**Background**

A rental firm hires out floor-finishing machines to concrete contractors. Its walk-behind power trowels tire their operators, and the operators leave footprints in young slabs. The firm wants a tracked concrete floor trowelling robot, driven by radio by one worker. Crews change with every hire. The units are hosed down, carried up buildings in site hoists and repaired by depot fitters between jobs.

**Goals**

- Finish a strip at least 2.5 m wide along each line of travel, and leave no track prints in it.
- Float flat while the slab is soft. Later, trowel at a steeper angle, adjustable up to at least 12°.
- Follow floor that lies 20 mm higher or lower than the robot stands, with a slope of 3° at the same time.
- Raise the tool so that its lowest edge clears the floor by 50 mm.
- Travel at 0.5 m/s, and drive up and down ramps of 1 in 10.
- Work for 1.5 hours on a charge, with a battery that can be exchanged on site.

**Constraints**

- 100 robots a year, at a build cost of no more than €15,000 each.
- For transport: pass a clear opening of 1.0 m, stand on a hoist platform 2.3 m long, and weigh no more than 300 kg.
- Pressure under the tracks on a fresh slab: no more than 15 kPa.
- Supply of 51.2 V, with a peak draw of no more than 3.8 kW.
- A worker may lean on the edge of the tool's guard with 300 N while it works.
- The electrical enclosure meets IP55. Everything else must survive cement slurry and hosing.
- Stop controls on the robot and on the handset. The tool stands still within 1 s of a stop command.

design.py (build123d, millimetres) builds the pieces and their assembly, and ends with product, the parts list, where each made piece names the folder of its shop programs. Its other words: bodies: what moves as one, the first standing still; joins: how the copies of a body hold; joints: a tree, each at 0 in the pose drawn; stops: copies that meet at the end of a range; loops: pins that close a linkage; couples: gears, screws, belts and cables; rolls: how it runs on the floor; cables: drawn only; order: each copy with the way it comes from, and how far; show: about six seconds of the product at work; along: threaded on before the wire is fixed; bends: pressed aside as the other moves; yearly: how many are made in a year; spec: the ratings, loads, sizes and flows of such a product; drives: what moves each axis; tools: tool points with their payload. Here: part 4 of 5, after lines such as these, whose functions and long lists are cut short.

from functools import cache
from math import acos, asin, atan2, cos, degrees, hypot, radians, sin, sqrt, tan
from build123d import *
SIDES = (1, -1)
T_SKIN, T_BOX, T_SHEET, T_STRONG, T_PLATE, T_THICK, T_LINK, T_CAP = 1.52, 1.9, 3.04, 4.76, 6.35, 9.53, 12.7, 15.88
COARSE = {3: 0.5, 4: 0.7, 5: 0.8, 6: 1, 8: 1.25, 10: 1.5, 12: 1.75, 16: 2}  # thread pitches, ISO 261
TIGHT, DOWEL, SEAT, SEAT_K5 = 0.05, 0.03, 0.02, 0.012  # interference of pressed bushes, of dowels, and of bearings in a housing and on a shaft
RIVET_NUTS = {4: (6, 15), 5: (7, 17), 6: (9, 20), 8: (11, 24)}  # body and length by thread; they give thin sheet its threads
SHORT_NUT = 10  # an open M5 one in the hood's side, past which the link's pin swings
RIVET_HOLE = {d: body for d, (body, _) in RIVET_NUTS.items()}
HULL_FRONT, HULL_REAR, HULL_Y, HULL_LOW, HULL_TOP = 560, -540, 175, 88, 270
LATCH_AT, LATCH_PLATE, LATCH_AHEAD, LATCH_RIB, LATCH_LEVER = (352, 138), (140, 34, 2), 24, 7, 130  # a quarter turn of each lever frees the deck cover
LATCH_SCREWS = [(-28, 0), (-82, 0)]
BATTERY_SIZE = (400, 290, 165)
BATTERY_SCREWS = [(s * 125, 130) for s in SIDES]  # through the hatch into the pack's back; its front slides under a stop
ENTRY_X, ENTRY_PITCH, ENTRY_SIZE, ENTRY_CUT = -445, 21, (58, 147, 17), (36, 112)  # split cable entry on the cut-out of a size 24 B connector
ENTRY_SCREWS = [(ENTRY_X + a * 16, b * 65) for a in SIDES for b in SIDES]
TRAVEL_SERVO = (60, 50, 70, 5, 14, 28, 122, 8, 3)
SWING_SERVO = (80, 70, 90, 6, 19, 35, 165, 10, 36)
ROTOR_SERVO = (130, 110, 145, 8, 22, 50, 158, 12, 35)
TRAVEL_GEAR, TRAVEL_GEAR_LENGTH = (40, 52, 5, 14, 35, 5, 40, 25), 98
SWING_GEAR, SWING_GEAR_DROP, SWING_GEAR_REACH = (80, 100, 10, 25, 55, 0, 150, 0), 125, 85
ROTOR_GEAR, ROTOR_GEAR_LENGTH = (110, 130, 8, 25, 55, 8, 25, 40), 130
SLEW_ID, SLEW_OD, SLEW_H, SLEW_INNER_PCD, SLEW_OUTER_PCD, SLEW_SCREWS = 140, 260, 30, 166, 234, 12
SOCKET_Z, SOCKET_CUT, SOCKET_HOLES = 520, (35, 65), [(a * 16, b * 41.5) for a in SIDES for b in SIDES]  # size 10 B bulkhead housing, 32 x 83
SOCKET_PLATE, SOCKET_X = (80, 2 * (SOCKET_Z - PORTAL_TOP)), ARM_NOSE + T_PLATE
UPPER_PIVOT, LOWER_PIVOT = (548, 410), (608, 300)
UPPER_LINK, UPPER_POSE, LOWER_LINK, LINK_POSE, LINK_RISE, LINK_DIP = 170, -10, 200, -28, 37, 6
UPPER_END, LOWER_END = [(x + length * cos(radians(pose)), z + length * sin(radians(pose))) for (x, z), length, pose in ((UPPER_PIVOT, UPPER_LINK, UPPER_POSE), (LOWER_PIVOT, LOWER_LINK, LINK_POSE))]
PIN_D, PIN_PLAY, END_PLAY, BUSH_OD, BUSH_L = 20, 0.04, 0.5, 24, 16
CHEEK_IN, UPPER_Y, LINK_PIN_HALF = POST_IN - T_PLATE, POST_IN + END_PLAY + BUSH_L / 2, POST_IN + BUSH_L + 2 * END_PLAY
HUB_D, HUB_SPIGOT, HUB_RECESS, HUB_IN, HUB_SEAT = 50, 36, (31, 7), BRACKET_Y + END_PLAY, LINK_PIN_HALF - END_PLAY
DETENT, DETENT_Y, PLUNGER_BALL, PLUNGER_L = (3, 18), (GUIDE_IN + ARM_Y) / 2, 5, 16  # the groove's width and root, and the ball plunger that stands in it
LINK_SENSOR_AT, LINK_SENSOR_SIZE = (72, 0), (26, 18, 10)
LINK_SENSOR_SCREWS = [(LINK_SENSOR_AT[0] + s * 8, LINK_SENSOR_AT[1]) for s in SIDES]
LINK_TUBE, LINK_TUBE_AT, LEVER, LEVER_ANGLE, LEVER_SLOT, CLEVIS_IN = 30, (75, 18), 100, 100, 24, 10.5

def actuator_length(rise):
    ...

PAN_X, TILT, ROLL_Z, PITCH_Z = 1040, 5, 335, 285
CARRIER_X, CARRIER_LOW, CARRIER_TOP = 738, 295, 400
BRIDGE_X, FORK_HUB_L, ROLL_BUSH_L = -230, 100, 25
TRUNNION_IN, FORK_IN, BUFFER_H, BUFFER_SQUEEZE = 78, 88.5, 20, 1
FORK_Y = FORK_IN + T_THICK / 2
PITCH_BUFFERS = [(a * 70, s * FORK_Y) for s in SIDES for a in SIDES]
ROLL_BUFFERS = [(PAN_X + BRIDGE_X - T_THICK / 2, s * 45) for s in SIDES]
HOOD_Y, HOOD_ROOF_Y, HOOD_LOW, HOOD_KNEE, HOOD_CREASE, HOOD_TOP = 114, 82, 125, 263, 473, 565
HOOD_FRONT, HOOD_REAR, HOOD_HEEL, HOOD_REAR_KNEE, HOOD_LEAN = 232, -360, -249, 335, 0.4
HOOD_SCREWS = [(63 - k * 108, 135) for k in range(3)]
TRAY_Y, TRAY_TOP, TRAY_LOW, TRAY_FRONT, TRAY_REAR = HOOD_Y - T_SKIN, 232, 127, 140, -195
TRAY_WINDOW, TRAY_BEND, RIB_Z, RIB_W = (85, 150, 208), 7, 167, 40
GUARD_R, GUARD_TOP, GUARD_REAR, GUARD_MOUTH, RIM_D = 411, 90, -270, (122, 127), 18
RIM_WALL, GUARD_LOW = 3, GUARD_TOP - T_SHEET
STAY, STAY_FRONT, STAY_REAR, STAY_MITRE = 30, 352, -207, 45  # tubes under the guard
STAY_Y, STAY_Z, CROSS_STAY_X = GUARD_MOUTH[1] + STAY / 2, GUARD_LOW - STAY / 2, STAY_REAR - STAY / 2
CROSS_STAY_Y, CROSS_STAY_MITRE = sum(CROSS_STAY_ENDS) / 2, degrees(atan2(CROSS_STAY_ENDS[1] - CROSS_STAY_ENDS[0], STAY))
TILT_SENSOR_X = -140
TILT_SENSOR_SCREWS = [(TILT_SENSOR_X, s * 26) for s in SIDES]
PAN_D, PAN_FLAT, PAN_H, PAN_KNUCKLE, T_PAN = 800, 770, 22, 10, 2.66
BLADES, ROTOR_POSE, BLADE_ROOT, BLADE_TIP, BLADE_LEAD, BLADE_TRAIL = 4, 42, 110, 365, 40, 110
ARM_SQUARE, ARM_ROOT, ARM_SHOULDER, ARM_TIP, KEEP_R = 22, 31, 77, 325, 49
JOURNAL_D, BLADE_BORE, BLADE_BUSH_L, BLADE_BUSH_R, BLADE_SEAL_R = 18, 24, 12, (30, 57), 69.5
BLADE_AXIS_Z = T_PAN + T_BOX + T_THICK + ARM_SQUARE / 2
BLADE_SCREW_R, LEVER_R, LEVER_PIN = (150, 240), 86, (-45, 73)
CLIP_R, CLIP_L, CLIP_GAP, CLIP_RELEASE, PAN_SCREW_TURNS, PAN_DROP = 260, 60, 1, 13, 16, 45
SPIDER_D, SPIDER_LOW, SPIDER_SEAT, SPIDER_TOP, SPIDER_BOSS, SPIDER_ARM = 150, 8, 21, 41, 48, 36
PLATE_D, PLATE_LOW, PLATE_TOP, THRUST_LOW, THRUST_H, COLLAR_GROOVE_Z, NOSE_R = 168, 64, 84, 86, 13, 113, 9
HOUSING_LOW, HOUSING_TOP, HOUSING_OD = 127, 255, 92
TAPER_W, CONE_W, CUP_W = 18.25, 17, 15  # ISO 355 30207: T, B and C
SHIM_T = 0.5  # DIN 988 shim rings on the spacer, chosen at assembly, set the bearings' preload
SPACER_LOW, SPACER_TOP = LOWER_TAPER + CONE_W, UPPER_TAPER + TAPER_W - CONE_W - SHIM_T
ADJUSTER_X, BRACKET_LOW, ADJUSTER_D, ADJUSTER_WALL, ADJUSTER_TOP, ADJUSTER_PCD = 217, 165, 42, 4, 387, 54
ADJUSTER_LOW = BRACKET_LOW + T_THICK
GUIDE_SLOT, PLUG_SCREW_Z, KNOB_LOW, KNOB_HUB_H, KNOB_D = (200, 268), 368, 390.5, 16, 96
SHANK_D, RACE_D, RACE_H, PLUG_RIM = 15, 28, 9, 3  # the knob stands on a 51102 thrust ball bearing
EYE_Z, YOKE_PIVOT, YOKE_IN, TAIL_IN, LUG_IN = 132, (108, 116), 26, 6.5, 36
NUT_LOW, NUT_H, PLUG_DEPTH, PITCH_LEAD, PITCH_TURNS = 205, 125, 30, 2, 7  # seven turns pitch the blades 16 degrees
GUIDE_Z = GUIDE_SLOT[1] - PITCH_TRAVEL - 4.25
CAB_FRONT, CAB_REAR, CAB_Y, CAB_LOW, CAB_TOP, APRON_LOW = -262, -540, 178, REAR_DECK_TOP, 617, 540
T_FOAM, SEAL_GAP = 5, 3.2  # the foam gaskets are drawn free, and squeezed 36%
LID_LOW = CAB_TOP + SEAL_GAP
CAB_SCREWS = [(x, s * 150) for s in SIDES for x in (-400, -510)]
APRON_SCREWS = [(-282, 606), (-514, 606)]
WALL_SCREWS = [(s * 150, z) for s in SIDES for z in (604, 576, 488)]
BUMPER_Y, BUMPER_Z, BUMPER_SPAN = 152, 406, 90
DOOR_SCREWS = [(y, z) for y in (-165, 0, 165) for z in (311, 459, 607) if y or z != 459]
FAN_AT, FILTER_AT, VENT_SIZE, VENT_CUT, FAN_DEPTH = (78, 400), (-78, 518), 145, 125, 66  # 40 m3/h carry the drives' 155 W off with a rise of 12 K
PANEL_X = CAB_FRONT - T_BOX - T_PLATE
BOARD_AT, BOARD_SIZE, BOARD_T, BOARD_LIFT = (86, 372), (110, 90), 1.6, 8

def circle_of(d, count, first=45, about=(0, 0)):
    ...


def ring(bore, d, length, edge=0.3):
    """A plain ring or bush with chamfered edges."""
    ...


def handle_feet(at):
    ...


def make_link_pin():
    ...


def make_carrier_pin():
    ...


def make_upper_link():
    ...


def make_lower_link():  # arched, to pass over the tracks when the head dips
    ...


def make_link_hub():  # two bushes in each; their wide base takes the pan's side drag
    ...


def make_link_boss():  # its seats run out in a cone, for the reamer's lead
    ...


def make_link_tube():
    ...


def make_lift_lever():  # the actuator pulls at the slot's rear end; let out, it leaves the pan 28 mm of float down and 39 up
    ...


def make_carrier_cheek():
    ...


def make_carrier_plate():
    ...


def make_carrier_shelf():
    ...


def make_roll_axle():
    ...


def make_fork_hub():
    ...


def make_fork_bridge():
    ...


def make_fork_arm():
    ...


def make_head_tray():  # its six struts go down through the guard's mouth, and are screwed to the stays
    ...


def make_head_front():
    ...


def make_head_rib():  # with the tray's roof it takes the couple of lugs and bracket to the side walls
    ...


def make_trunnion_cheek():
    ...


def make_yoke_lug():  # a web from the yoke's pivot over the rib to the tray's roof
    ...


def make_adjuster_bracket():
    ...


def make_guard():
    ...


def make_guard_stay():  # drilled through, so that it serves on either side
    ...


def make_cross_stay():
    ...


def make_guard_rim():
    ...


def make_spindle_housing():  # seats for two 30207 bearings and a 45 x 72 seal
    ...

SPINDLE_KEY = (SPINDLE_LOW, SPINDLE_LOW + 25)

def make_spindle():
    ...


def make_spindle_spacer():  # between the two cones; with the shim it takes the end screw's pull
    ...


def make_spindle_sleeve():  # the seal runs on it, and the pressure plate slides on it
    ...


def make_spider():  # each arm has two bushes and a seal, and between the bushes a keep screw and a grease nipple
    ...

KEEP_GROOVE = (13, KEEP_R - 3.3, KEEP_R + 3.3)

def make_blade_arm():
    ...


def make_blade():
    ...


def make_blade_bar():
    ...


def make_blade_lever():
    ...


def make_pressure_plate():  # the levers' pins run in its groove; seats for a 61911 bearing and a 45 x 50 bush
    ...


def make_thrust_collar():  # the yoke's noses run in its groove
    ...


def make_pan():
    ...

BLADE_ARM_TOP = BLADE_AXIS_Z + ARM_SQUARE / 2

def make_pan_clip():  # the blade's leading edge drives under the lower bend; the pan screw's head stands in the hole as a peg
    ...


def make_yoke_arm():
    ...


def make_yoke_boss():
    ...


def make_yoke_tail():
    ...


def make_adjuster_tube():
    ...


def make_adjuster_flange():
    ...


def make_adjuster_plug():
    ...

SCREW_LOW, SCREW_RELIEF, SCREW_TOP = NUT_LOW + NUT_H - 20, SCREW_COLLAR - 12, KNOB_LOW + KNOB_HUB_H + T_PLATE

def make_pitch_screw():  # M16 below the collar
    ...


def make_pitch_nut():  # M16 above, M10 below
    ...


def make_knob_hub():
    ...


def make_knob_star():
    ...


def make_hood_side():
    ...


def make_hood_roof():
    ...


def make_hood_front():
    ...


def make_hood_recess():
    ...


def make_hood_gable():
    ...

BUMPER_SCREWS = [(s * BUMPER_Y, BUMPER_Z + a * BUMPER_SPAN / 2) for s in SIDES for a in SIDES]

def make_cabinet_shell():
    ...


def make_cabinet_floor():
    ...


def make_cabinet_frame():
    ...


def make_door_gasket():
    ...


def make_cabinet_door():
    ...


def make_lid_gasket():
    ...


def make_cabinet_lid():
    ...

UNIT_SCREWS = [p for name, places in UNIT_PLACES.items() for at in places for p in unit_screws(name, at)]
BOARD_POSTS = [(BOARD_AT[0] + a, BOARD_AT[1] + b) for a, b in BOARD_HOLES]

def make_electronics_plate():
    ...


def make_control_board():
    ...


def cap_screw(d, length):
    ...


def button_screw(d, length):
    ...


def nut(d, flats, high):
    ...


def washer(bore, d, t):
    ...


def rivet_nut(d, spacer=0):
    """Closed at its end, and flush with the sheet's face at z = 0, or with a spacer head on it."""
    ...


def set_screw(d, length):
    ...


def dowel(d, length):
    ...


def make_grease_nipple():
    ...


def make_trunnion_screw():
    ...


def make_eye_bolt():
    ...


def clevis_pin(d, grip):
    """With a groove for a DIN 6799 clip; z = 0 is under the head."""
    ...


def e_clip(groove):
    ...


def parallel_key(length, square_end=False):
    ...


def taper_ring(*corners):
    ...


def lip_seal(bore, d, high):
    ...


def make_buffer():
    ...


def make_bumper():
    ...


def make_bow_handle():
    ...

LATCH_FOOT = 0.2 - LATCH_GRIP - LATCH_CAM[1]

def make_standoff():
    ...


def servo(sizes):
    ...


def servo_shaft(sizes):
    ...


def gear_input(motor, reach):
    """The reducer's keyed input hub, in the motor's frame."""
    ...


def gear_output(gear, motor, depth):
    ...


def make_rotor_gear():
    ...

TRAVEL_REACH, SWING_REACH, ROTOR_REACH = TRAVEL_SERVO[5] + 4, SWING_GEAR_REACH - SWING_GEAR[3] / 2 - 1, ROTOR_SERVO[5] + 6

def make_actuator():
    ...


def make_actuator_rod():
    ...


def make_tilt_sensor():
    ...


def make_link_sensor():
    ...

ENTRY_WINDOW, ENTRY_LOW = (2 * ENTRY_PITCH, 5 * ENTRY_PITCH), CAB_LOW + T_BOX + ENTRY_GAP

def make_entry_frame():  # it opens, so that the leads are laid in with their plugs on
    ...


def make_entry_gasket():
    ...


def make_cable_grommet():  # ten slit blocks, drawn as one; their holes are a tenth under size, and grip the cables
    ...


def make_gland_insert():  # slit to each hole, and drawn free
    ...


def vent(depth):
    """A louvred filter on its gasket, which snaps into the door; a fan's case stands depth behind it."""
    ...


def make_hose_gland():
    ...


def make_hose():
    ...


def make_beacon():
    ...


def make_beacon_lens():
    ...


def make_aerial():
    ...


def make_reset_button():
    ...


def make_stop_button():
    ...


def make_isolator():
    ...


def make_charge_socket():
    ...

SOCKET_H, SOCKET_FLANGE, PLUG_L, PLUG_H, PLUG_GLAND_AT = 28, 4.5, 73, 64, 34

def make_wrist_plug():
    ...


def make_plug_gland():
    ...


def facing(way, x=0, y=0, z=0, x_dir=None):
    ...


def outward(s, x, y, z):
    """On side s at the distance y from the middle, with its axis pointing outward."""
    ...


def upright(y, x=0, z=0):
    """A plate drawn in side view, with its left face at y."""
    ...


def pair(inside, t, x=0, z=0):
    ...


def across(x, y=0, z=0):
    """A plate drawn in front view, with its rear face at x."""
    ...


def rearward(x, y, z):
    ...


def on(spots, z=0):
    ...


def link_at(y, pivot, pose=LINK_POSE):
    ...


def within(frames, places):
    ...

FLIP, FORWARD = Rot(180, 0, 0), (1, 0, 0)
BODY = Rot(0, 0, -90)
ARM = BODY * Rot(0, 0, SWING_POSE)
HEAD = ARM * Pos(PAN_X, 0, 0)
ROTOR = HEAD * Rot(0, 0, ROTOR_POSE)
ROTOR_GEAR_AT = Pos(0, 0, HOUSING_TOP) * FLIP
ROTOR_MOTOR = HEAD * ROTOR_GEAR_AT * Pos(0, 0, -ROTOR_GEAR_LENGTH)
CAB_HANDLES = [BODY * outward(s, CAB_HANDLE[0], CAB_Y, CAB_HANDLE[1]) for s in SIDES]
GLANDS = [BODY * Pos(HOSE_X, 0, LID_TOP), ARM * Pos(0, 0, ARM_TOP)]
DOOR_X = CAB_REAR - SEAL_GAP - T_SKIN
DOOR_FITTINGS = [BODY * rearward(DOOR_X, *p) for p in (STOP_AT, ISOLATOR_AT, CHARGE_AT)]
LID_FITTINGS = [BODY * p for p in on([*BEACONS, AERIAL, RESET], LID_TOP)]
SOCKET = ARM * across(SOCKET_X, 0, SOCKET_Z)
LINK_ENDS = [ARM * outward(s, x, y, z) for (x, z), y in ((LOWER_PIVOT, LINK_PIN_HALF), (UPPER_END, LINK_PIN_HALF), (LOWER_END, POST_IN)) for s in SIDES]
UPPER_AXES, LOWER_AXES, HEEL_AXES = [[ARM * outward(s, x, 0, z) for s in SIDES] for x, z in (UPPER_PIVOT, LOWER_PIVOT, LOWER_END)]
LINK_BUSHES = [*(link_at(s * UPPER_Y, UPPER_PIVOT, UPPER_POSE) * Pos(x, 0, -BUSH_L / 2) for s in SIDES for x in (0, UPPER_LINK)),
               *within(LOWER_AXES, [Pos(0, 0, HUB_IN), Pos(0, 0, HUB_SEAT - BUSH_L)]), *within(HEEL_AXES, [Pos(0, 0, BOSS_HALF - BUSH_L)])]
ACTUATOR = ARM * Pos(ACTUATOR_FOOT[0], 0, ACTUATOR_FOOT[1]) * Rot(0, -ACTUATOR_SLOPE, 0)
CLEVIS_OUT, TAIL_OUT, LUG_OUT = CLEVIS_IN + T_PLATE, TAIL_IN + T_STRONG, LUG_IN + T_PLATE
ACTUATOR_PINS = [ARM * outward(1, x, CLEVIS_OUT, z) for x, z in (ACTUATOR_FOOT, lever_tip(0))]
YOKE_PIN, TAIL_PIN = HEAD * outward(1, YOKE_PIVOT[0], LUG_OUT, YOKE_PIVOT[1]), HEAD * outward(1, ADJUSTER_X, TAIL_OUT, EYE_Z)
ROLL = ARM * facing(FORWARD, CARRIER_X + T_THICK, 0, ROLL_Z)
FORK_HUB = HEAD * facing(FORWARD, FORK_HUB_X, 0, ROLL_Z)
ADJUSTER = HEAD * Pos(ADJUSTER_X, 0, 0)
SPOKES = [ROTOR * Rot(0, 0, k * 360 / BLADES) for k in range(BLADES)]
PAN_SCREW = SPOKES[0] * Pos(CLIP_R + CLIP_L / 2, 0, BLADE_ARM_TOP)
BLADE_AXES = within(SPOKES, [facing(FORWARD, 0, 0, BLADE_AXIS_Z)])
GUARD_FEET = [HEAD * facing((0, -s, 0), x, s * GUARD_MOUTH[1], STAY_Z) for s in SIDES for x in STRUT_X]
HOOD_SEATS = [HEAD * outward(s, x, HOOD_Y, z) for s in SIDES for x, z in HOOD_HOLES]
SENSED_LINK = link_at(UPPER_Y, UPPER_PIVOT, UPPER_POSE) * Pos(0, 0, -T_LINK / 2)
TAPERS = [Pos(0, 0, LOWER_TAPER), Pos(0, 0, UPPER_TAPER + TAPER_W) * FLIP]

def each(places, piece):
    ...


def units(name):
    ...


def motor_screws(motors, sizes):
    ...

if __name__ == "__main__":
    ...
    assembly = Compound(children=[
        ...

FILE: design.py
        *each(within(SOCKET, on(SOCKET_HOLES, SOCKET_FLANGE)), button_screw(4, 10)),  # Socket screw
        SOCKET * Pos(0, 0, SOCKET_H) * make_wrist_plug(),  # Wrist plug-1
        ARM * outward(1, SOCKET_X + SOCKET_H + PLUG_GLAND_AT, 21.5, SOCKET_Z) * make_plug_gland(),  # Plug gland-1

        *each([link_at(s * UPPER_Y, UPPER_PIVOT, UPPER_POSE) for s in SIDES], make_upper_link()),  # Upper link
        SENSED_LINK * make_link_sensor(),  # Link sensor-1
        *each([SENSED_LINK * p * FLIP for p in on(LINK_SENSOR_SCREWS, -LINK_SENSOR_SIZE[2])], button_screw(4, 16)),  # Link sensor screw
        *each([link_at(y, LOWER_PIVOT) for y in (HUB_IN + T_PLATE, -HUB_IN)], make_lower_link()),  # Lower link
        *each(LOWER_AXES, make_link_hub()),  # Link hub
        HEEL_AXES[0] * make_link_boss(),  # Link boss-1
        *each(LINK_BUSHES, ring(PIN_D, BUSH_OD + TIGHT, BUSH_L)),  # Link bush
        link_at(HUB_IN + T_PLATE, LOWER_PIVOT) * Pos(*LINK_TUBE_AT, 0) * make_link_tube(),  # Link tube-1
        *each([link_at(y, LOWER_PIVOT) for y in (CLEVIS_OUT, -CLEVIS_IN)], make_lift_lever()),  # Lift lever
        *each([ARM * upright(0, *at) for at in (LOWER_PIVOT, UPPER_END)], make_link_pin()),  # Link pin
        ARM * upright(0, *LOWER_END) * make_carrier_pin(),  # Carrier pin-1
        *each(LINK_ENDS, washer(9, 28, 3)),  # Pin washer
        *each(within(LINK_ENDS, [Pos(0, 0, 3)]), button_screw(8, 20)),  # Pin screw
        ACTUATOR * make_actuator(),  # Lift actuator-1
        ACTUATOR * Pos(actuator_length(0), 0, 0) * make_actuator_rod(),  # Actuator rod-1
        *each(ACTUATOR_PINS, clevis_pin(10, 2 * CLEVIS_OUT + 0.3)),  # Actuator pin
        *each([p * Pos(0, 0, -2 * y - 1.32) for p, y in (*((p, CLEVIS_OUT) for p in ACTUATOR_PINS), (TAIL_PIN, TAIL_OUT))], e_clip(8)),  # Pin clip

        *each(within(ARM, pair(CHEEK_IN, T_PLATE)), make_carrier_cheek()),  # Carrier cheek
        ARM * across(CARRIER_X, 0, ROLL_Z) * make_carrier_plate(),  # Carrier plate-1
        ARM * Pos(0, 0, CARRIER_TOP) * make_carrier_shelf(),  # Carrier shelf-1
        ROLL * make_roll_axle(),  # Roll axle-1
        *each([ARM * p * FLIP for p in on(ROLL_BUFFERS, CARRIER_TOP)] + within(HEAD, on(PITCH_BUFFERS, TRAY_TOP)), make_buffer()),  # Buffer
        FORK_HUB * make_fork_hub(),  # Fork hub-1
        *each([FORK_HUB * Pos(0, 0, z) for z in (0, FORK_HUB_L - ROLL_BUSH_L)], ring(30, 36 + TIGHT, ROLL_BUSH_L)),  # Roll bush
        HEAD * across(BRIDGE_X - T_THICK, 0, ROLL_Z) * make_fork_bridge(),  # Fork bridge-1
        *each(within(HEAD, pair(FORK_IN, T_THICK, 0, PITCH_Z)), make_fork_arm()),  # Fork arm
        *each([HEAD * outward(s, 0, FORK_Y - 5, PITCH_Z) for s in SIDES], ring(16, 20 + TIGHT, 10)),  # Pitch bush
        *each([HEAD * outward(s, 0, TRUNNION_IN + T_THICK, PITCH_Z) for s in SIDES], make_trunnion_screw()),  # Trunnion screw
        *each([HEAD * outward(s, 0, TRUNNION_IN, PITCH_Z) * FLIP for s in SIDES], nut(12, 18, 6)),  # Trunnion nut

        HEAD * make_head_tray(),  # Head tray-1
        HEAD * across(TRAY_FRONT) * make_head_front(),  # Head front-1
        HEAD * Pos(0, 0, RIB_Z) * make_head_rib(),  # Head rib-1
        *each(within(HEAD, pair(TRUNNION_IN, T_THICK, 0, PITCH_Z)), make_trunnion_cheek()),  # Trunnion cheek
        *each(within(HEAD, pair(LUG_IN, T_PLATE, *YOKE_PIVOT)), make_yoke_lug()),  # Yoke lug
        ADJUSTER * Pos(0, 0, BRACKET_LOW) * make_adjuster_bracket(),  # Adjuster bracket-1
        HEAD * Pos(0, 0, GUARD_TOP) * make_guard(),  # Guard-1
        HEAD * Pos(0, 0, GUARD_LOW - RIM_D / 2) * make_guard_rim(),  # Guard rim-1
        *each([HEAD * facing(FORWARD, STAY_REAR, s * STAY_Y, STAY_Z) for s in SIDES], make_guard_stay()),  # Guard stay
        HEAD * outward(1, CROSS_STAY_X, -CROSS_STAY_Y, STAY_Z) * make_cross_stay(),  # Cross stay-1
        *each(GUARD_FEET, rivet_nut(8)),  # Guard nut
        *each(within(GUARD_FEET, [Pos(0, 0, T_STRONG)]), button_screw(8, 20)),  # Guard screw
        *each(within(HEAD, on(PITCH_BUFFERS, TRAY_TOP)), rivet_nut(6)),  # Buffer nut
        *each(within(HEAD, on(TILT_SENSOR_SCREWS, TRAY_TOP)), rivet_nut(4)),  # Tilt sensor nut
        *each([HEAD * outward(s, x, TRAY_Y, z) for s in SIDES for x, z in HOOD_SCREWS], rivet_nut(5)),  # Hood nut
        HEAD * Pos(TILT_SENSOR_X, 0, TRAY_TOP) * make_tilt_sensor(),  # Tilt sensor-1
        *each(within(HEAD, on(TILT_SENSOR_SCREWS, TRAY_TOP + 3)), cap_screw(4, 12)),  # Tilt sensor screw
        HEAD * make_spindle_housing(),  # Spindle housing-1
        *each(within(HEAD, TAPERS), taper_ring((52.2, TAPER_W), (72, TAPER_W, 0.5), (72, TAPER_W - CUP_W, 0.5), (58.8, TAPER_W - CUP_W))),  # Taper bearing cup
        *each(within(ROTOR, TAPERS), taper_ring((35, 0, 0.5), (60, 0), (52.55, CONE_W), (35, CONE_W, 0.5))),  # Taper bearing cone
        HEAD * Pos(0, 0, HOUSING_LOW + 1) * lip_seal(45, 72, 8),  # Spindle seal-1
        ROTOR * make_spindle(),  # Spindle-1
        ROTOR * Pos(0, 0, SPACER_LOW) * make_spindle_spacer(),  # Spindle spacer-1
        ROTOR * Pos(0, 0, SPACER_TOP) * washer(35.1, 45, SHIM_T),  # Spindle shim-1
        ROTOR * Pos(0, 0, SPIDER_BOSS) * make_spindle_sleeve(),  # Spindle sleeve-1
        ROTOR * Pos(0, 0, SPINDLE_KEY[0]) * parallel_key(SPINDLE_KEY[1] - SPINDLE_KEY[0], square_end=True),  # Spindle key-1
        HEAD * ROTOR_GEAR_AT * make_rotor_gear(),  # Rotor reducer-1

        ROTOR_MOTOR * gear_input(ROTOR_SERVO, ROTOR_REACH),  # Rotor reducer input-1
        ROTOR * ROTOR_GEAR_AT * gear_output(ROTOR_GEAR, ROTOR_SERVO, ROTOR_GEAR_LENGTH - ROTOR_REACH - 0.4),  # Rotor reducer output-1
        *each([HEAD * p * FLIP for p in on(circle_of(ROTOR_GEAR[1], 4), TRAY_TOP - T_STRONG)], cap_screw(8, 40)),  # Rotor reducer screw
        ROTOR_MOTOR * servo(ROTOR_SERVO),  # Rotor servo-1
        ROTOR_MOTOR * servo_shaft(ROTOR_SERVO),  # Rotor servo shaft-1
        *motor_screws(ROTOR_MOTOR, ROTOR_SERVO),  # Rotor servo screw
        ROTOR * make_spider(),  # Spider-1
        *each(within(BLADE_AXES, [Pos(0, 0, r) for r in BLADE_BUSH_R]), ring(JOURNAL_D, BLADE_BORE + TIGHT, BLADE_BUSH_L)),  # Blade bush
        *each(within(BLADE_AXES, [Pos(0, 0, BLADE_SEAL_R)]), lip_seal(JOURNAL_D - 0.04, BLADE_BORE + 0.3, 4)),  # Blade seal
        *each(within(SPOKES, [outward(1, KEEP_R, KEEP_GROOVE[0] / 2 + 12.2, BLADE_AXIS_Z)]), set_screw(6, 12)),  # Keep screw
        *each(within(SPOKES, [outward(-1, KEEP_R, SPIDER_ARM / 2, BLADE_AXIS_Z)]), make_grease_nipple()),  # Grease nipple
        *each(BLADE_AXES, make_blade_arm()),  # Blade arm
        *each(within(SPOKES, [Pos(0, 0, T_PAN)]), make_blade()),  # Blade
        *each(within(SPOKES, [Pos(0, 0, T_PAN + T_BOX)]), make_blade_bar()),  # Blade bar
        *each(within(SPOKES, on([(r, 0) for r in BLADE_SCREW_R], BLADE_ARM_TOP)), cap_screw(8, 30)),  # Blade screw
        *each(within(SPOKES, [across(LEVER_R, 0, BLADE_AXIS_Z)]), make_blade_lever()),  # Blade lever
        *each(within(SPOKES, [rearward(LEVER_R + T_THICK, *LEVER_PIN)]), dowel(10, 45)),  # Lever pin
        ROTOR * make_pressure_plate(),  # Pressure plate-1
        ROTOR * Pos(0, 0, PLATE_LOW) * ring(45.1, 50 + TIGHT, PLATE_TOP - PLATE_LOW),  # Plate bush-1
        ROTOR * Pos(0, 0, THRUST_LOW) * washer(55, 65, THRUST_H),  # Collar bearing inner-1
        HEAD * Pos(0, 0, THRUST_LOW) * washer(65.2, 80, THRUST_H),  # Collar bearing outer-1
        HEAD * make_thrust_collar(),  # Thrust collar-1
        ROTOR * make_pan(),  # Pan-1
        *each(within(SPOKES, [Pos(CLIP_R, 0, T_PAN)]), make_pan_clip()),  # Pan clip
        PAN_SCREW * cap_screw(6, 10),  # Pan screw-1

        *each(within(HEAD, pair(YOKE_IN, T_THICK, *YOKE_PIVOT)), make_yoke_arm()),  # Yoke arm
        HEAD * upright(YOKE_IN, *YOKE_PIVOT) * make_yoke_boss(),  # Yoke boss-1
        *each(within(HEAD, pair(TAIL_IN, T_STRONG, *YOKE_PIVOT)), make_yoke_tail()),  # Yoke tail
        YOKE_PIN * clevis_pin(12, 2 * LUG_OUT + 0.3),  # Yoke pin-1
        YOKE_PIN * Pos(0, 0, -2 * LUG_OUT - 1.55) * Rot(0, 0, -90) * e_clip(10),  # Yoke clip-1
        TAIL_PIN * clevis_pin(10, 2 * TAIL_OUT + 0.3),  # Tail pin-1
        ADJUSTER * Pos(0, 0, EYE_Z) * make_eye_bolt(),  # Eye bolt-1
        ADJUSTER * Pos(0, 0, NUT_LOW) * make_pitch_nut(),  # Pitch nut-1
        ADJUSTER * outward(1, 0, ADJUSTER_D / 2 - ADJUSTER_WALL - 0.25, GUIDE_Z) * cap_screw(5, 10),  # Guide screw-1
        ADJUSTER * make_adjuster_tube(),  # Adjuster tube-1
        ADJUSTER * Pos(0, 0, ADJUSTER_LOW) * make_adjuster_flange(),  # Adjuster flange-1
        *each(within(ADJUSTER, on(circle_of(ADJUSTER_PCD, 4), ADJUSTER_LOW + T_PLATE)), cap_screw(5, 16)),  # Adjuster screw
        ADJUSTER * Pos(0, 0, ADJUSTER_TOP) * make_adjuster_plug(),  # Adjuster plug-1
        ADJUSTER * facing(FORWARD, ADJUSTER_D / 2, 0, PLUG_SCREW_Z) * cap_screw(5, 12),  # Plug screw-1
        ADJUSTER * Pos(0, 0, KNOB_LOW - RACE_H) * washer(SHANK_D + 1, RACE_D, RACE_H - 3),  # Knob bearing lower-1
        ADJUSTER * Pos(0, 0, KNOB_LOW - 3) * washer(SHANK_D, RACE_D - 0.2, 3),  # Knob bearing upper-1
        ADJUSTER * make_pitch_screw(),  # Pitch screw-1
        ADJUSTER * Pos(0, 0, KNOB_LOW) * make_knob_hub(),  # Knob hub-1
        ADJUSTER * Pos(0, 0, KNOB_LOW + KNOB_HUB_H) * make_knob_star(),  # Knob star-1
        ADJUSTER * facing(FORWARD, -16, 0, KNOB_LOW + KNOB_HUB_H / 2) * ring(3.6, 6 + TIGHT, 32, 0.5),  # Knob pin-1

        *each(within(HEAD, pair(HOOD_Y - T_SKIN, T_SKIN)), make_hood_side()),  # Hood side
        HEAD * make_hood_roof(),  # Hood roof-1
        HEAD * make_hood_front(),  # Hood front-1
        HEAD * make_hood_recess(),  # Hood recess-1
        HEAD * across(HOOD_REAR) * make_hood_gable(),  # Hood gable-1
        *each([HEAD * outward(s, x, HOOD_Y, z) for s in SIDES for x, z in HOOD_SCREWS], cap_screw(5, 12)),  # Hood screw
        *each(within(HOOD_SEATS, [Pos(0, 0, -SHORT_NUT)]), washer(5, RIVET_HOLE[5], SHORT_NUT)),  # Hood side nut
        *each(HOOD_SEATS, cap_screw(5, 10)),  # Hood side screw

        BODY * make_cabinet_shell(),  # Cabinet shell-1
        BODY * Pos(0, 0, CAB_LOW) * make_cabinet_floor(),  # Cabinet floor-1
        *each(within(BODY, on(ENTRY_SCREWS, CAB_LOW + T_BOX)), rivet_nut(5)),  # Entry nut
        BODY * Pos(ENTRY_X, 0, CAB_LOW + T_BOX) * make_entry_gasket(),  # Entry gasket-1
        BODY * Pos(ENTRY_X, 0, ENTRY_LOW) * make_entry_frame(),  # Entry frame-1
        BODY * Pos(ENTRY_X, 0, ENTRY_LOW) * make_cable_grommet(),  # Cable grommet-1
        *each(within(BODY, on(ENTRY_SCREWS, ENTRY_LOW + ENTRY_SIZE[2])), cap_screw(5, 30)),  # Entry screw
        BODY * across(CAB_REAR) * make_cabinet_frame(),  # Cabinet frame-1
        *each(within(BODY, on(CAB_SCREWS, CAB_LOW + T_BOX)), cap_screw(6, 16)),  # Cabinet screw
        *each(CAB_HANDLES, make_bow_handle()),  # Bow handle
        *each(within(CAB_HANDLES, [p * FLIP for p in on(handle_feet((0, 0)), -T_BOX)]), button_screw(5, 10)),  # Handle screw
        *each([BODY * outward(s, x, CAB_Y, z) for s in SIDES for x, z in APRON_SCREWS], rivet_nut(4)),  # Lid nut
        *each([BODY * rearward(CAB_REAR, *p) for p in DOOR_SCREWS], rivet_nut(5, SEAL_GAP)),  # Door nut
        BODY * across(PANEL_X) * make_electronics_plate(),  # Electronics plate-1
        *each([BODY * across(CAB_FRONT, *p) for p in WALL_SCREWS], button_screw(4, 8)),  # Wall screw
        *each([BODY * across(CAB_FRONT, s * BUMPER_Y, BUMPER_Z) for s in SIDES], make_bumper()),  # Bumper
        *each([BODY * across(CAB_FRONT + 6, *p) for p in BUMPER_SCREWS], cap_screw(6, 14)),  # Bumper screw
        *units("Rotor drive"),  # Rotor drive
        *units("Servo drive"),  # Servo drive
        *units("Safety relay"),  # Safety relay
        *units("Radio receiver"),  # Radio receiver
        *units("Actuator driver"),  # Actuator driver
        *units("Contactor"),  # Contactor
        *units("Main fuse"),  # Main fuse
        *units("Control fuse"),  # Control fuse
        *units("Bus block"),  # Bus block
        *units("Converter"),  # Converter
        *units("Rotor brake"),  # Rotor brake
        *each([BODY * rearward(PANEL_X - 3, *p) for p in UNIT_SCREWS], cap_screw(4, 8)),  # Unit screw
        *each([BODY * rearward(PANEL_X, *p) for p in BOARD_POSTS], make_standoff()),  # Standoff
        BODY * rearward(PANEL_X - BOARD_LIFT, *BOARD_AT) * make_control_board(),  # Control board-1
        *each([BODY * rearward(PANEL_X - BOARD_LIFT - BOARD_T, *p) for p in BOARD_POSTS], cap_screw(3, 6)),  # Board screw
        BODY * Pos(0, 0, LID_LOW - T_FOAM) * make_lid_gasket(),  # Lid gasket-1
        BODY * make_cabinet_lid(),  # Cabinet lid-1
        *each([BODY * outward(s, x, CAB_Y + T_SKIN, z) for s in SIDES for x, z in APRON_SCREWS], button_screw(4, 10)),  # Lid screw
        *each(LID_FITTINGS[:2], make_beacon()),  # Beacon
        *each(LID_FITTINGS[:2], make_beacon_lens()),  # Beacon lens
        LID_FITTINGS[2] * make_aerial(),  # Aerial-1
        LID_FITTINGS[3] * make_reset_button(),  # Reset button-1
        *each(GLANDS, make_hose_gland()),  # Hose gland
        *each(within(GLANDS, [Pos(0, 0, -T_SKIN) * FLIP]), nut(40, 50, 7)),  # Gland nut
        GLANDS[0] * make_gland_insert(),  # Gland insert-1
        BODY * make_hose(),  # Hose-1
        BODY * across(CAB_REAR - SEAL_GAP) * make_door_gasket(),  # Door gasket-1
        BODY * across(DOOR_X) * make_cabinet_door(),  # Cabinet door-1
        *each([BODY * rearward(DOOR_X, *p) for p in DOOR_SCREWS], button_screw(5, 16)),  # Door screw
        BODY * rearward(DOOR_X, *FAN_AT) * vent(FAN_DEPTH),  # Filter fan-1
        BODY * rearward(DOOR_X, *FILTER_AT) * vent(0),  # Exit filter-1
        DOOR_FITTINGS[0] * make_stop_button(),  # Stop button-1
        DOOR_FITTINGS[1] * make_isolator(),  # Isolator-1
        DOOR_FITTINGS[2] * make_charge_socket(),  # Charge socket-1
        *each(within(LID_FITTINGS[:2] + DOOR_FITTINGS, [Pos(0, 0, -T_SKIN) * FLIP]), nut(22, 27, 5)),  # Panel nut
    ])


# The product

def some(name, *numbers):
    return [f"{name}-{k}" for k in numbers]


def run(name, last, first=1):
    return some(name, *range(first, last + 1))


def nth(k, name, count=1):
    """The copies that belong to the k-th of several equal sets."""
    return run(name, k * count, (k - 1) * count + 1)


def one(*names):
    return [f"{name}-1" for name in names]


def point(frame, x=0, y=0, z=0):
    return list((frame * Pos(x, y, z)).position)


def way(frame, x, y, z):
    return list((frame * Pos(x, y, z)).position - frame.position)


def made(material, finish, *names, **more):
    return {name: {"folder": name.lower().replace(" ", "_"), "material": material, "finish": finish, **more} for name in names}


def standard(code, *names, finish="zinc steel"):
    return {name: {"bought": code, "finish": finish} for name in names}


def bought(name, finish, material="steel", grams=None, threads=None):
    return {"bought": name, "finish": finish, "material": material, **({"grams": grams} if grams else {}), **({"threads": threads} if threads else {})}


def thread(male, d, z0, z1, spots=((0, 0),), pitch=None):
    return [{"male": male, "d": d, "pitch": pitch or COARSE[d], "from": [x, y, z0], "to": [x, y, z1]} for x, y in spots]


def rivet_nuts(d, *names):
    body, length = RIVET_NUTS[d]
    return dict.fromkeys(names, bought(f"flush closed-end rivet nut M{d}, {body} x {length}", "zinc steel", threads=thread(False, d, 0, 3 - length)))


def motor_threads(motor, z):
    return thread(False, motor[3], z, z + 2 * motor[3], circle_of(motor[2], 4))


DARK, PALE, WHITE, ORANGE, BLACK_ZINC = "#4d5966 paint", "#c6ced3 paint", "#eceff1 paint", "#e8622c paint", "#26272b paint"
S235, S355, DC01, C45, AL5052, AL6061 = "mild steel S235", "structural steel S355", "steel DC01", "steel C45", "aluminium 5052-H32", "aluminium 6061-T6"
TRAVEL_SERVO_NAME, TRAVEL_GEAR_NAME = "servo motor 48 V 400 W 3000 rpm, 60 frame, with encoder and 1.3 N m spring-applied brake", "two-stage planetary reducer 60, 40:1, 48 N m, 96 N m peak"
SWING_SERVO_NAME, SWING_GEAR_NAME = "servo motor 48 V 750 W 3000 rpm, 80 frame, with absolute encoder and brake", "right-angle planetary reducer 120, 150:1, 260 N m, 416 N m peak, plain shaft"
ROTOR_SERVO_NAME, ROTOR_GEAR_NAME = "servo motor 48 V 1500 W 3000 rpm, 130 frame, with encoder", "planetary reducer 120, 25:1, 210 N m"
ACTUATOR_NAME = "self-locking linear actuator 48 V 150 W, 5000 N, 6000 N peak, stroke 150, with position feedback and adjustable end switches"
SLEW_NAME, BEACON_NAME = "sealed four-point slewing ring bearing 140 x 260 x 30", "LED dome beacon 24 V 2 W, 22 mm"
CONNECTOR_NAME = "heavy-duty modular connector, size 10 B, four 70 A and twelve shielded signal contacts, with latch and M32 gland"
LATCH_NAME = "stainless low-profile lever latch 140 x 34, quarter turn, grip 27, with a friction brake"
ENTRY_NAME = "split cable entry frame 147 x 58 with gasket and ten slit grommets, IP66"

PIECES = {
    **made(S235, PALE, "Top rail", inside="blackened steel"),
    **made(S235, PALE, "Bottom rail", "Chin tube", "Nose post", "Nose foot", "Cross tube", "Motor plate", "Hoist boss", "Head front", "Head rib", "Trunnion cheek", "Yoke lug", "Adjuster bracket"),
    **made(S355, PALE, "Head tray"),
    **made(AL5052, PALE, "Guard"),
    **made(AL6061, PALE, "Upper link", "Pin guide", "Guard rim", "Guard stay", "Cross stay"),
    **made(S235, DARK, "Hull floor", "Deck bearer", "Hull side", "Outrigger pad", "Rear deck", "Hull gate", "Battery stop", "Slew deck", "Arm beam", "Arm pad", "Actuator lug", "Arm tail", "Arm nose", "Wrist post", "Wrist bar",
           "Post boss", "Socket plate", "Wrist sill", "Wrist cheek", "Lug roof", "Carrier cheek", "Carrier plate", "Carrier shelf", "Fork bridge", "Fork arm"),
    **made(S235, "#6f7a84 paint", "Track beam", "Beam cap", "Beam tail", "Tail cap", "Keel", "Keel gusset", "Idler arm", "Outrigger flange", "Outrigger"),
    **made(S235, "#35363c paint", "Wrist ear"),
    **made(S355, "#22242c paint", "Lower link", "Link hub", "Link boss", "Link tube", "Lift lever"),
    **made(S235, "zinc steel", "Sprocket ring", "End washer", "Adjuster tube", "Adjuster flange", "Knob hub", "Knob star"),
    **made(S355, "#6f7a84 paint", "Wheel housing"),
    **made(S355, "zinc steel", "Yoke arm", "Yoke boss", "Yoke tail"),
    **made(S355, DARK, "Wrist lug", "Roll axle", "Fork hub"),
    **made(S355, "blackened steel", "Blade arm", "Blade bar", "Blade lever"),
    **made("wear steel 450 HB", "blackened steel", "Blade"),
    **made(C45, "zinc steel", "Wheel axle", "Drive spacer", "Sprocket hub", "Wrist pin", "Link pin", "Carrier pin", "Spindle spacer", "Thrust collar"),
    **made(C45, "zinc steel", "Pitch screw", threads=thread(True, 16, SCREW_LOW, SCREW_RELIEF)),
    **made(C45, "blackened steel", "Spider", "Pressure plate"),
    **made("alloy steel 42CrMo4", "blackened steel", "Drive shaft", "Spindle"),
    **made("alloy steel 42CrMo4", "zinc steel", "Swing hub"),
    **made("stainless steel 420", "stainless steel", "Spindle sleeve"),
    **made("brass C360", "brass", "Adjuster plug"),
    **made("brass C360", "brass", "Pitch nut", threads=thread(False, 16, NUT_H, NUT_H - 40)),
    **made(S355, "#77726e paint", "Pan", "Pan clip"),
    **made(DC01, DARK, "Battery hatch", "Cabinet shell", "Cabinet floor", "Cabinet frame", "Cabinet door"),
    **made(DC01, WHITE, "Cabinet lid"),
    **made(AL5052, DARK, "Hood side", "Hood recess", "Hood gable"),
    **made(AL5052, "#8791a0 paint", "Deck cover"),
    **made(AL5052, "#aab0ba paint", "Hood front"),
    **made(AL5052, WHITE, "Arm cover", "Hood roof"),
    **made(AL5052, ORANGE, "Turntable", "Turntable skirt"),
    **made(AL6061, "aluminium", "Reducer mount", "Drive housing", "Spindle housing", "Electronics plate"),
    **made("PA6-GF30", "#3c4046 plastic", "Road wheel"),
    **made("acetal (POM)", "black plastic", "Sprocket"),
    **made("foam", "black rubber", "Lid gasket", "Door gasket"),  # closed-cell EPDM, self-adhesive
    **made("FR4", "green", "Control board"),

    **standard("ISO7380 M4x8", "Wall screw"),
    **standard("ISO7380 M4x10", "Lid screw", "Socket screw"),
    **standard("ISO7380 M4x16", "Link sensor screw", finish=BLACK_ZINC),
    **standard("ISO7380 M5x8", "Latch screw"),
    **standard("ISO7380 M5x10", "Handle screw", "Cam screw"),
    **standard("ISO7380 M5x12", "Hatch screw"),
    **standard("ISO7380 M5x12", "Roof screw", finish=WHITE),
    **standard("ISO7380 M5x16", "Door screw", "Pin guide screw"),
    **standard("ISO7380 M8x12", "Battery screw"),
    **standard("ISO7380 M8x20", "Axle screw", "Ear screw", "Guard screw"),
    **standard("ISO7380 M8x20", "Pin screw", finish=BLACK_ZINC),
    **standard("ISO7380 M10x25", "End screw"),
    **standard("ISO4762 M3x6", "Board screw"),
    **standard("ISO4762 M4x8", "Unit screw"),
    **standard("ISO4762 M4x12", "Tilt sensor screw"),
    **standard("ISO4762 M5x10", "Guide screw"),
    **standard("ISO4762 M5x10", "Hood side screw", finish=BLACK_ZINC),
    **standard("ISO4762 M5x12", "Plug screw", "Hood screw"),
    **standard("ISO4762 M5x16", "Travel servo screw", "Travel reducer screw", "Adjuster screw"),
    **standard("ISO4762 M5x30", "Entry screw"),
    **standard("ISO4762 M6x8", "Sensor flag"),
    **standard("ISO4762 M6x14", "Bumper screw"),
    **standard("ISO4762 M6x16", "Cabinet screw"),
    **standard("ISO4762 M6x20", "Swing servo screw"),
    **standard("ISO4762 M6x25", "Sprocket screw"),
    **standard("ISO4762 M8x20", "Hub screw"),
    **standard("ISO4762 M8x25", "Deck screw", "Rotor servo screw"),
    **standard("ISO4762 M8x30", "Blade screw"),
    **standard("ISO4762 M8x40", "Rotor reducer screw"),
    **standard("ISO4762 M8x80", "Drive housing screw"),
    **standard("ISO4762 M10x20", "Outrigger screw"),
    **standard("ISO4762 M10x25", "Ring screw", "Swing reducer screw"),
    **standard("ISO4762 M10x30", "Idler bolt"),
    **standard("ISO4762 M10x35", "Arm screw"),
    **standard("ISO4017 M16x60", "Tension screw"),
    **standard("ISO4026 M6x12", "Keep screw"),
    **standard("ISO4026 M10x12", "Hoist plug"),
    **standard("ISO2338 10x45", "Lever pin", finish="steel"),
    **standard("ISO2338 12x20", "Ring dowel", finish="steel"),
    **standard("ISO4032 M16", "Tension nut"),
    **standard("ISO4035 M12", "Trunnion nut"),
    **standard("ISO4035 M12x1", "Fine nut"),
    **standard("ISO7089 M5", "Cam washer"),
    **standard("ISO7089 M10", "Idler washer"),
    **standard("DIN6799 8", "Pin clip"),
    **standard("DIN6799 10", "Yoke clip"),
    **dict.fromkeys(("Wheel bearing inner", "Wheel bearing outer"), bought("ball bearing 6204-2RS C3 20 x 47 x 14", "steel")),
    **dict.fromkeys(("Axle washer", "Pin washer"), bought("washer DIN 440 9 x 28 x 3", BLACK_ZINC)),
    **dict.fromkeys(("Drive bearing inner", "Drive bearing outer"), bought("ball bearing 6206-2RS 30 x 62 x 16", "steel", grams=100)),
    **dict.fromkeys(("Taper bearing cone", "Taper bearing cup"), bought("taper roller bearing 30207 35 x 72 x 18.25", "steel", grams=165)),
    **dict.fromkeys(("Collar bearing inner", "Collar bearing outer"), bought("ball bearing 61911-2RS 55 x 80 x 13", "steel", grams=90)),
    **dict.fromkeys(("Knob bearing lower", "Knob bearing upper"), bought("stainless thrust ball bearing S51102 15 x 28 x 9", "stainless steel", "stainless steel")),
    "Track": bought("endless rubber track 180 x 48 x 52, with aramid tension cords and inner drive lugs, 15 kN", "#585853 rubber", "rubber NR", 6100),
    "Swing lock": bought("keyless locking assembly, clamp ring 25 x 55 x 40, self-centring, 800 N m", "steel"),
    "Slewing ring outer": bought(SLEW_NAME, "steel", grams=3600),
    "Slewing ring inner": bought(SLEW_NAME, "steel", grams=2900, threads=thread(False, 10, SLEW_H, SLEW_H - 20, circle_of(SLEW_INNER_PCD, SLEW_SCREWS, 15))),
    **rivet_nuts(4, "Lid nut", "Tilt sensor nut"),
    **rivet_nuts(5, "Hatch nut", "Roof nut", "Hood nut", "Entry nut"),
    "Hood side nut": bought(f"flush open-end rivet nut M5, 7 x {SHORT_NUT}", "zinc steel", threads=thread(False, 5, SHORT_NUT, 0)),
    **rivet_nuts(6, "Cabinet nut", "Buffer nut"),
    **rivet_nuts(8, "Guard nut"),
    "Door nut": bought("closed-end rivet nut M5, 7 x 17, with spacer head 3.2", "zinc steel", threads=thread(False, 5, SEAL_GAP, -14)),
    "Idler nut": bought("weld nut DIN 929 M10", "steel", threads=thread(False, 10, 0, 8)),
    "Pan screw": bought("socket screw ISO 4762 M6 x 10 with nylon locking patch", "zinc steel", threads=thread(True, 6, 0, -10)),
    "Knob pin": bought("spring pin ISO 8752 6 x 32", "stainless steel", "stainless steel"),
    "Drive seal": bought("shaft seal 40 x 62 x 7, NBR", "black rubber", "rubber NBR"),
    "Spindle seal": bought("double-lip shaft seal 45 x 72 x 8, NBR", "black rubber", "rubber NBR"),
    "Blade seal": bought("shaft seal 18 x 24 x 4, NBR", "black rubber", "rubber NBR"),
    "Grease nipple": bought("grease nipple DIN 71412 A M6", "zinc steel", threads=thread(True, 6, 0, -5.5)),
    "Drive key": bought("parallel key DIN 6885 A 8 x 7 x 36", "steel"),
    "Spindle key": bought("parallel key DIN 6885 AB 8 x 7 x 25", "steel"),
    "Spindle shim": bought(f"shim ring DIN 988 35 x 45 x {SHIM_T}, from a set of 0.1 to 1", "steel"),
    "Link bush": bought("sintered bronze bush 20 x 24 x 16", "bronze", "sintered bronze"),
    "Roll bush": bought("sintered bronze bush 30 x 36 x 25", "bronze", "sintered bronze"),
    "Pitch bush": bought("sintered bronze bush 16 x 20 x 10", "bronze", "sintered bronze"),
    "Blade bush": bought("sintered bronze bush 18 x 24 x 12", "bronze", "sintered bronze"),
    "Plate bush": bought("sintered bronze bush 45 x 50 x 20", "bronze", "sintered bronze"),
    "Trunnion screw": bought("shoulder screw ISO 7379 16 x 12, M12", "blackened steel", threads=thread(True, 12, 0, -16)),
    "Eye bolt": bought("eye bolt DIN 444 B M10 x 100", "zinc steel", threads=thread(True, 10, 70, 100)),
    "Actuator pin": bought("grooved clevis pin 10 x 38", "zinc steel"),
    "Tail pin": bought("grooved clevis pin 10 x 27", "zinc steel"),
    "Yoke pin": bought("grooved clevis pin 12 x 89", "zinc steel"),
    "Pull ring": bought("split ring 40 x 1.6", "stainless steel", "stainless steel"),
    "Ball plunger": bought("stainless ball plunger GN 615.3 M8 x 16, ball 5, 60 N, with a locking patch", "stainless steel", "stainless steel", threads=thread(True, 8, 0, PLUNGER_L)),
    "Buffer": bought("rubber buffer 20 x 20 with M6 x 15 stud", "black rubber", "rubber NR", 14, thread(True, 6, 0, -15)),
    "Bumper": bought("polyurethane bumper strip 130 x 42 x 15", "#9a7c4c plastic", "polyurethane", 95),
    "Bow handle": bought("bow handle 120 mm, M5", "stainless steel", "stainless steel", 75, thread(False, 5, 0, 10, handle_feet((0, 0)))),
    "Deck latch": bought(LATCH_NAME, "stainless steel", "stainless steel", 120, thread(False, 5, 0, LATCH_RIB, LATCH_SCREWS)),
    "Latch lever": bought(LATCH_NAME, "stainless steel", "stainless steel", threads=thread(False, 5, LATCH_FOOT, LATCH_FOOT + 12)),
    "Latch cam": bought("quarter-turn cam 28 x 4, square 7, with a ramped tongue", "stainless steel", "stainless steel"),
    "Standoff": bought("hexagon spacer M3 x 8, male and female", "brass", "brass", threads=thread(True, 3, 0, -5) + thread(False, 3, BOARD_LIFT, BOARD_LIFT - 6)),
    "Travel servo": bought(TRAVEL_SERVO_NAME, "#2c2d33 paint", grams=1550),
    "Travel servo shaft": bought(TRAVEL_SERVO_NAME, "steel"),
    "Travel reducer": bought(TRAVEL_GEAR_NAME, "aluminium", grams=950, threads=thread(False, 5, 0, -11, circle_of(TRAVEL_GEAR[1], 4)) + motor_threads(TRAVEL_SERVO, -TRAVEL_GEAR_LENGTH)),
    "Travel reducer input": bought(TRAVEL_GEAR_NAME, "steel", grams=70),
    "Travel reducer output": bought(TRAVEL_GEAR_NAME, "steel"),
    "Swing servo": bought(SWING_SERVO_NAME, "#2c2d33 paint", grams=2950),
    "Swing servo shaft": bought(SWING_SERVO_NAME, "steel"),
    "Swing reducer": bought(SWING_GEAR_NAME, "aluminium", grams=6500, threads=thread(False, 10, 0, -18, circle_of(SWING_GEAR[1], 4)) + [
        {"male": False, "d": 6, "pitch": 1, "from": [SWING_GEAR_REACH, y, z - SWING_GEAR_DROP], "to": [SWING_GEAR_REACH - 12, y, z - SWING_GEAR_DROP]} for y, z in circle_of(SWING_SERVO[2], 4)]),
    "Swing reducer input": bought(SWING_GEAR_NAME, "steel", grams=300),
    "Swing reducer output": bought(SWING_GEAR_NAME, "steel", grams=1000),
    "Rotor servo": bought(ROTOR_SERVO_NAME, "#2c2d33 paint", grams=6100),
    "Rotor servo shaft": bought(ROTOR_SERVO_NAME, "steel"),
    "Rotor reducer": bought(ROTOR_GEAR_NAME, "aluminium", grams=5400, threads=thread(False, 8, 0, -16, circle_of(ROTOR_GEAR[1], 4)) + motor_threads(ROTOR_SERVO, -ROTOR_GEAR_LENGTH)),
    "Rotor reducer input": bought(ROTOR_GEAR_NAME, "steel", grams=250),
    "Rotor reducer output": bought(ROTOR_GEAR_NAME, "steel"),
    "Lift actuator": bought(ACTUATOR_NAME, "#2c2d33 paint", "aluminium", 2350),
    "Actuator rod": bought(ACTUATOR_NAME, "stainless steel", "stainless steel", 480),
    "Battery": bought("LiFePO4 battery pack 51.2 V 60 Ah, sealed IP67, with BMS protection, thermistor, handle and a 175 A plug", "#23262b paint", grams=27000, threads=[
        {"male": False, "d": 8, "pitch": COARSE[8], "from": [-BATTERY_SIZE[0] / 2, y, z - HULL_LOW], "to": [14 - BATTERY_SIZE[0] / 2, y, z - HULL_LOW]} for y, z in BATTERY_SCREWS]),
    "Rotor drive": bought("servo drive 48 V, 40 A, peak set to 64 A, CAN, with two-channel STO", "#30343a paint", "aluminium", 900),
    "Servo drive": bought("servo drive 48 V, 20 A, 50 A peak, CAN, with two-channel STO, dynamic brake and brake output", "#30343a paint", "aluminium", 450),
    "Rotor brake": bought("dynamic braking unit 70 A, normally closed contacts and three 0.2 ohm resistors, coil 24 V 3 W", "aluminium", "aluminium", 300),
    "Safety relay": bought("two-channel safety relay 24 V 2 W, manual reset, with instant and 0.5 s delayed contacts", "#e3c11c plastic", "PA6", 200),
    "Radio receiver": bought("radio remote receiver 24 V 2 W, CAN, with stop contact, in a set with a handset with stop button", "#50555c plastic", "ABS", 120),
    "Actuator driver": bought("DC motor driver 48 V 10 A, CAN, with enable input", "#30343a paint", "aluminium", 120),
    "Contactor": bought("DC contactor 80 V 150 A with precharge and mirror contact, coil 24 V 4 W", "black plastic", "PBT", 400),
    "Main fuse": bought("fuse 100 A 80 V in a covered holder", "black plastic", "PBT", 110),
    "Control fuse": bought("fuse 5 A 80 V in a covered holder", "black plastic", "PBT", 20),
    "Bus block": bought("two-pole distribution block 125 A 80 V, with a fuse in each way", "#8d9299 plastic", "PA6", 180),
    "Converter": bought("DC converter 48 V to 24 V 60 W", "aluminium", "aluminium", 220),
    "Tilt sensor": bought("two-axis tilt sensor 24 V 1 W, CAN", "black plastic", "PBT", 80),
    "Link sensor": bought("single-axis tilt sensor 24 V 0.5 W, CAN, IP67", "black plastic", "PBT", 20),
    "Filter fan": bought("filter fan 24 V 5 W, 145 square, 56 m3/h, with gasket and fluted filter mat, IP55", "#3a3f46 plastic", "ABS", 440),
    "Exit filter": bought("exhaust vent 145 square, with gasket and fluted filter mat, IP55", "#3a3f46 plastic", "ABS", 120),
    "Entry frame": bought(ENTRY_NAME, "black plastic", "PA6", 70),
    **dict.fromkeys(("Cable grommet", "Entry gasket"), bought(ENTRY_NAME, "black rubber", "rubber EPDM")),
    "Gland insert": bought("slit multi-hole sealing insert for an M40 gland, 13 + 6 + 6", "black rubber", "rubber EPDM"),
    "Swing sensor": bought("inductive proximity sensor M12, 24 V, 4 mm", "stainless steel", "stainless steel", 30, thread(True, 12, -24, 22, pitch=1)),
    "Beacon": bought(BEACON_NAME, "black plastic", "PC", 30, thread(True, 22, 0, -14, pitch=1.5)),
    "Beacon lens": bought(BEACON_NAME, "white plastic", "PC", 15),
    "Aerial": bought("stub aerial 433 MHz, M12", "black plastic", "ABS", 25, thread(True, 12, 0, -12, pitch=1)),
    "Reset button": bought("sealed push button 12 mm, 24 V", "black plastic", "PA6", 8, thread(True, 12, 0, -18, pitch=1)),
    "Stop button": bought("emergency stop button 22 mm, two break contacts", "red plastic", "PA6", 55, thread(True, 22, 0, -14, pitch=1.5)),
    "Isolator": bought("battery isolator switch 100 A 60 V, 22 mm", "red plastic", "PA6", 120, thread(True, 22, 0, -14, pitch=1.5)),
    "Charge socket": bought("two-pole charging socket 60 V 30 A, 22 mm, with fuse and sealing cap", "black plastic", "PA6", 45, thread(True, 22, 0, -14, pitch=1.5)),
    "Panel nut": bought("lock nut M22 x 1.5", "black plastic", "PA6", threads=thread(False, 22, 0, 5, pitch=1.5)),
    "Hose gland": bought("swivel conduit gland M40 x 1.5", "black plastic", "PA6", 70, thread(True, 40, 0, -13, pitch=1.5)),
    "Gland nut": bought("lock nut M40 x 1.5", "black plastic", "PA6", threads=thread(False, 40, 0, 7, pitch=1.5)),
    "Hose": {**bought("corrugated polyamide conduit 40 mm", "#2a2b33 plastic", "PA6"), "flexible": True},
    "Wrist socket": bought(CONNECTOR_NAME, "#9a9fa5 paint", "aluminium", 190),
    "Wrist plug": bought(CONNECTOR_NAME, "#a9adb4 paint", "aluminium", 250),
    "Plug gland": bought(CONNECTOR_NAME, "#d5dde4 plastic", "PA6", 20),
}

HANDS = ("left", "right")
WHEELS = [f"{hand} {name}" for hand in HANDS for name in ("wheel 1", "wheel 2", "wheel 3", "wheel 4", "idler")]
BLADE_NAMES = [f"blade {k}" for k in range(1, BLADES + 1)]

BODIES = {
    "hull": one("Hull floor"),
    **{f"{hand} sprocket": [c for name, count in (("Travel reducer output", 1), ("Drive shaft", 1), ("Drive bearing inner", 2), ("Drive spacer", 1), ("Drive key", 1), ("Sprocket hub", 1), ("Sprocket", 1),
                                                  ("Sprocket ring", 1), ("Sprocket screw", 6), ("End washer", 1), ("End screw", 1)) for c in nth(k, name, count)] for k, hand in enumerate(HANDS, 1)},
    **{f"{hand} motor": nth(k, "Travel servo shaft") + nth(k, "Travel reducer input") for k, hand in enumerate(HANDS, 1)},
    **{wheel: nth(k, "Wheel axle") + [c for name in ("Wheel bearing inner", "Road wheel", "Axle washer", "Axle screw") for c in nth(k, name, 2)] for k, wheel in enumerate(WHEELS, 1)},
    **{f"{hand} latch": [f"{name}-{k}" for name in ("Latch lever", "Latch cam", "Cam washer", "Cam screw")] for k, hand in enumerate(HANDS, 1)},
    "swing motor": one("Swing servo shaft", "Swing reducer input"),
    "arm": one("Arm beam", "Slewing ring inner", "Swing reducer output", "Swing hub", "Swing lock", "Turntable", "Turntable skirt", "Sensor flag", "Arm pad", "Arm tail", "Arm nose", "Arm cover", "Wrist bar", "Wrist sill",
               "Socket plate", "Wrist socket", "Wrist plug", "Plug gland", "Lug roof", "Link pin", "Actuator pin", "Pin clip") + run("Hub screw", 6) + run("Arm screw", SLEW_SCREWS) + ["Hose gland-2", "Gland nut-2"]
           + [c for name in ("Actuator lug", "Wrist post", "Wrist cheek", "Wrist ear", "Wrist lug", "Wrist pin", "Pin guide", "Ball plunger", "Pull ring", "Pin washer", "Pin screw") for c in run(name, 2)]
           + [c for name in ("Roof nut", "Roof screw", "Post boss", "Ear screw", "Pin guide screw", "Socket screw") for c in run(name, 4)],
    "actuator": one("Lift actuator"),
    "actuator rod": one("Actuator rod") + ["Actuator pin-2", "Pin clip-2"],
    "lower link": run("Lower link", 2) + run("Link hub", 2) + one("Link tube", "Link boss") + run("Lift lever", 2) + run("Link bush", 10, 5),
    "left upper link": one("Upper link", "Link sensor") + run("Link bush", 2) + run("Link sensor screw", 2),
    "right upper link": ["Upper link-2"] + run("Link bush", 4, 3),
    "carrier": one("Carrier plate", "Carrier shelf", "Roll axle", "Carrier pin") + ["Link pin-2"] + run("Carrier cheek", 2) + run("Buffer", 2) + run("Pin washer", 6, 3) + run("Pin screw", 6, 3)
               + ["End washer-3", "End screw-3"],
    "fork": one("Fork hub", "Fork bridge") + run("Fork arm", 2) + run("Roll bush", 2) + run("Pitch bush", 2),
    "head": one("Head tray", "Head front", "Head rib", "Adjuster bracket", "Guard", "Guard rim", "Cross stay", "Tilt sensor", "Spindle housing", "Spindle seal", "Rotor reducer", "Rotor servo", "Yoke pin", "Yoke clip", "Adjuster tube",
                "Adjuster flange", "Adjuster plug", "Plug screw", "Knob bearing lower", "Hood roof", "Hood front", "Hood recess", "Hood gable") + run("Buffer", 6, 3)
            + [c for name in ("Hood nut", "Hood screw", "Guard nut", "Guard screw") for c in run(name, 6)]
            + [c for name in ("Trunnion cheek", "Trunnion screw", "Trunnion nut", "Guard stay", "Yoke lug", "Tilt sensor nut", "Tilt sensor screw", "Taper bearing cup", "Hood side") for c in run(name, 2)]
            + [c for name in ("Buffer nut", "Rotor reducer screw", "Rotor servo screw", "Adjuster screw", "Hood side nut", "Hood side screw") for c in run(name, 4)],
    "rotor motor": one("Rotor servo shaft", "Rotor reducer input"),
    "rotor": one("Spindle", "Rotor reducer output", "Spindle spacer", "Spindle shim", "Spindle sleeve", "Spindle key", "Spider") + run("Taper bearing cone", 2) + ["End washer-4", "End screw-4"]
             + run("Blade bush", 2 * BLADES) + [c for name in ("Blade seal", "Keep screw", "Grease nipple") for c in run(name, BLADES)],
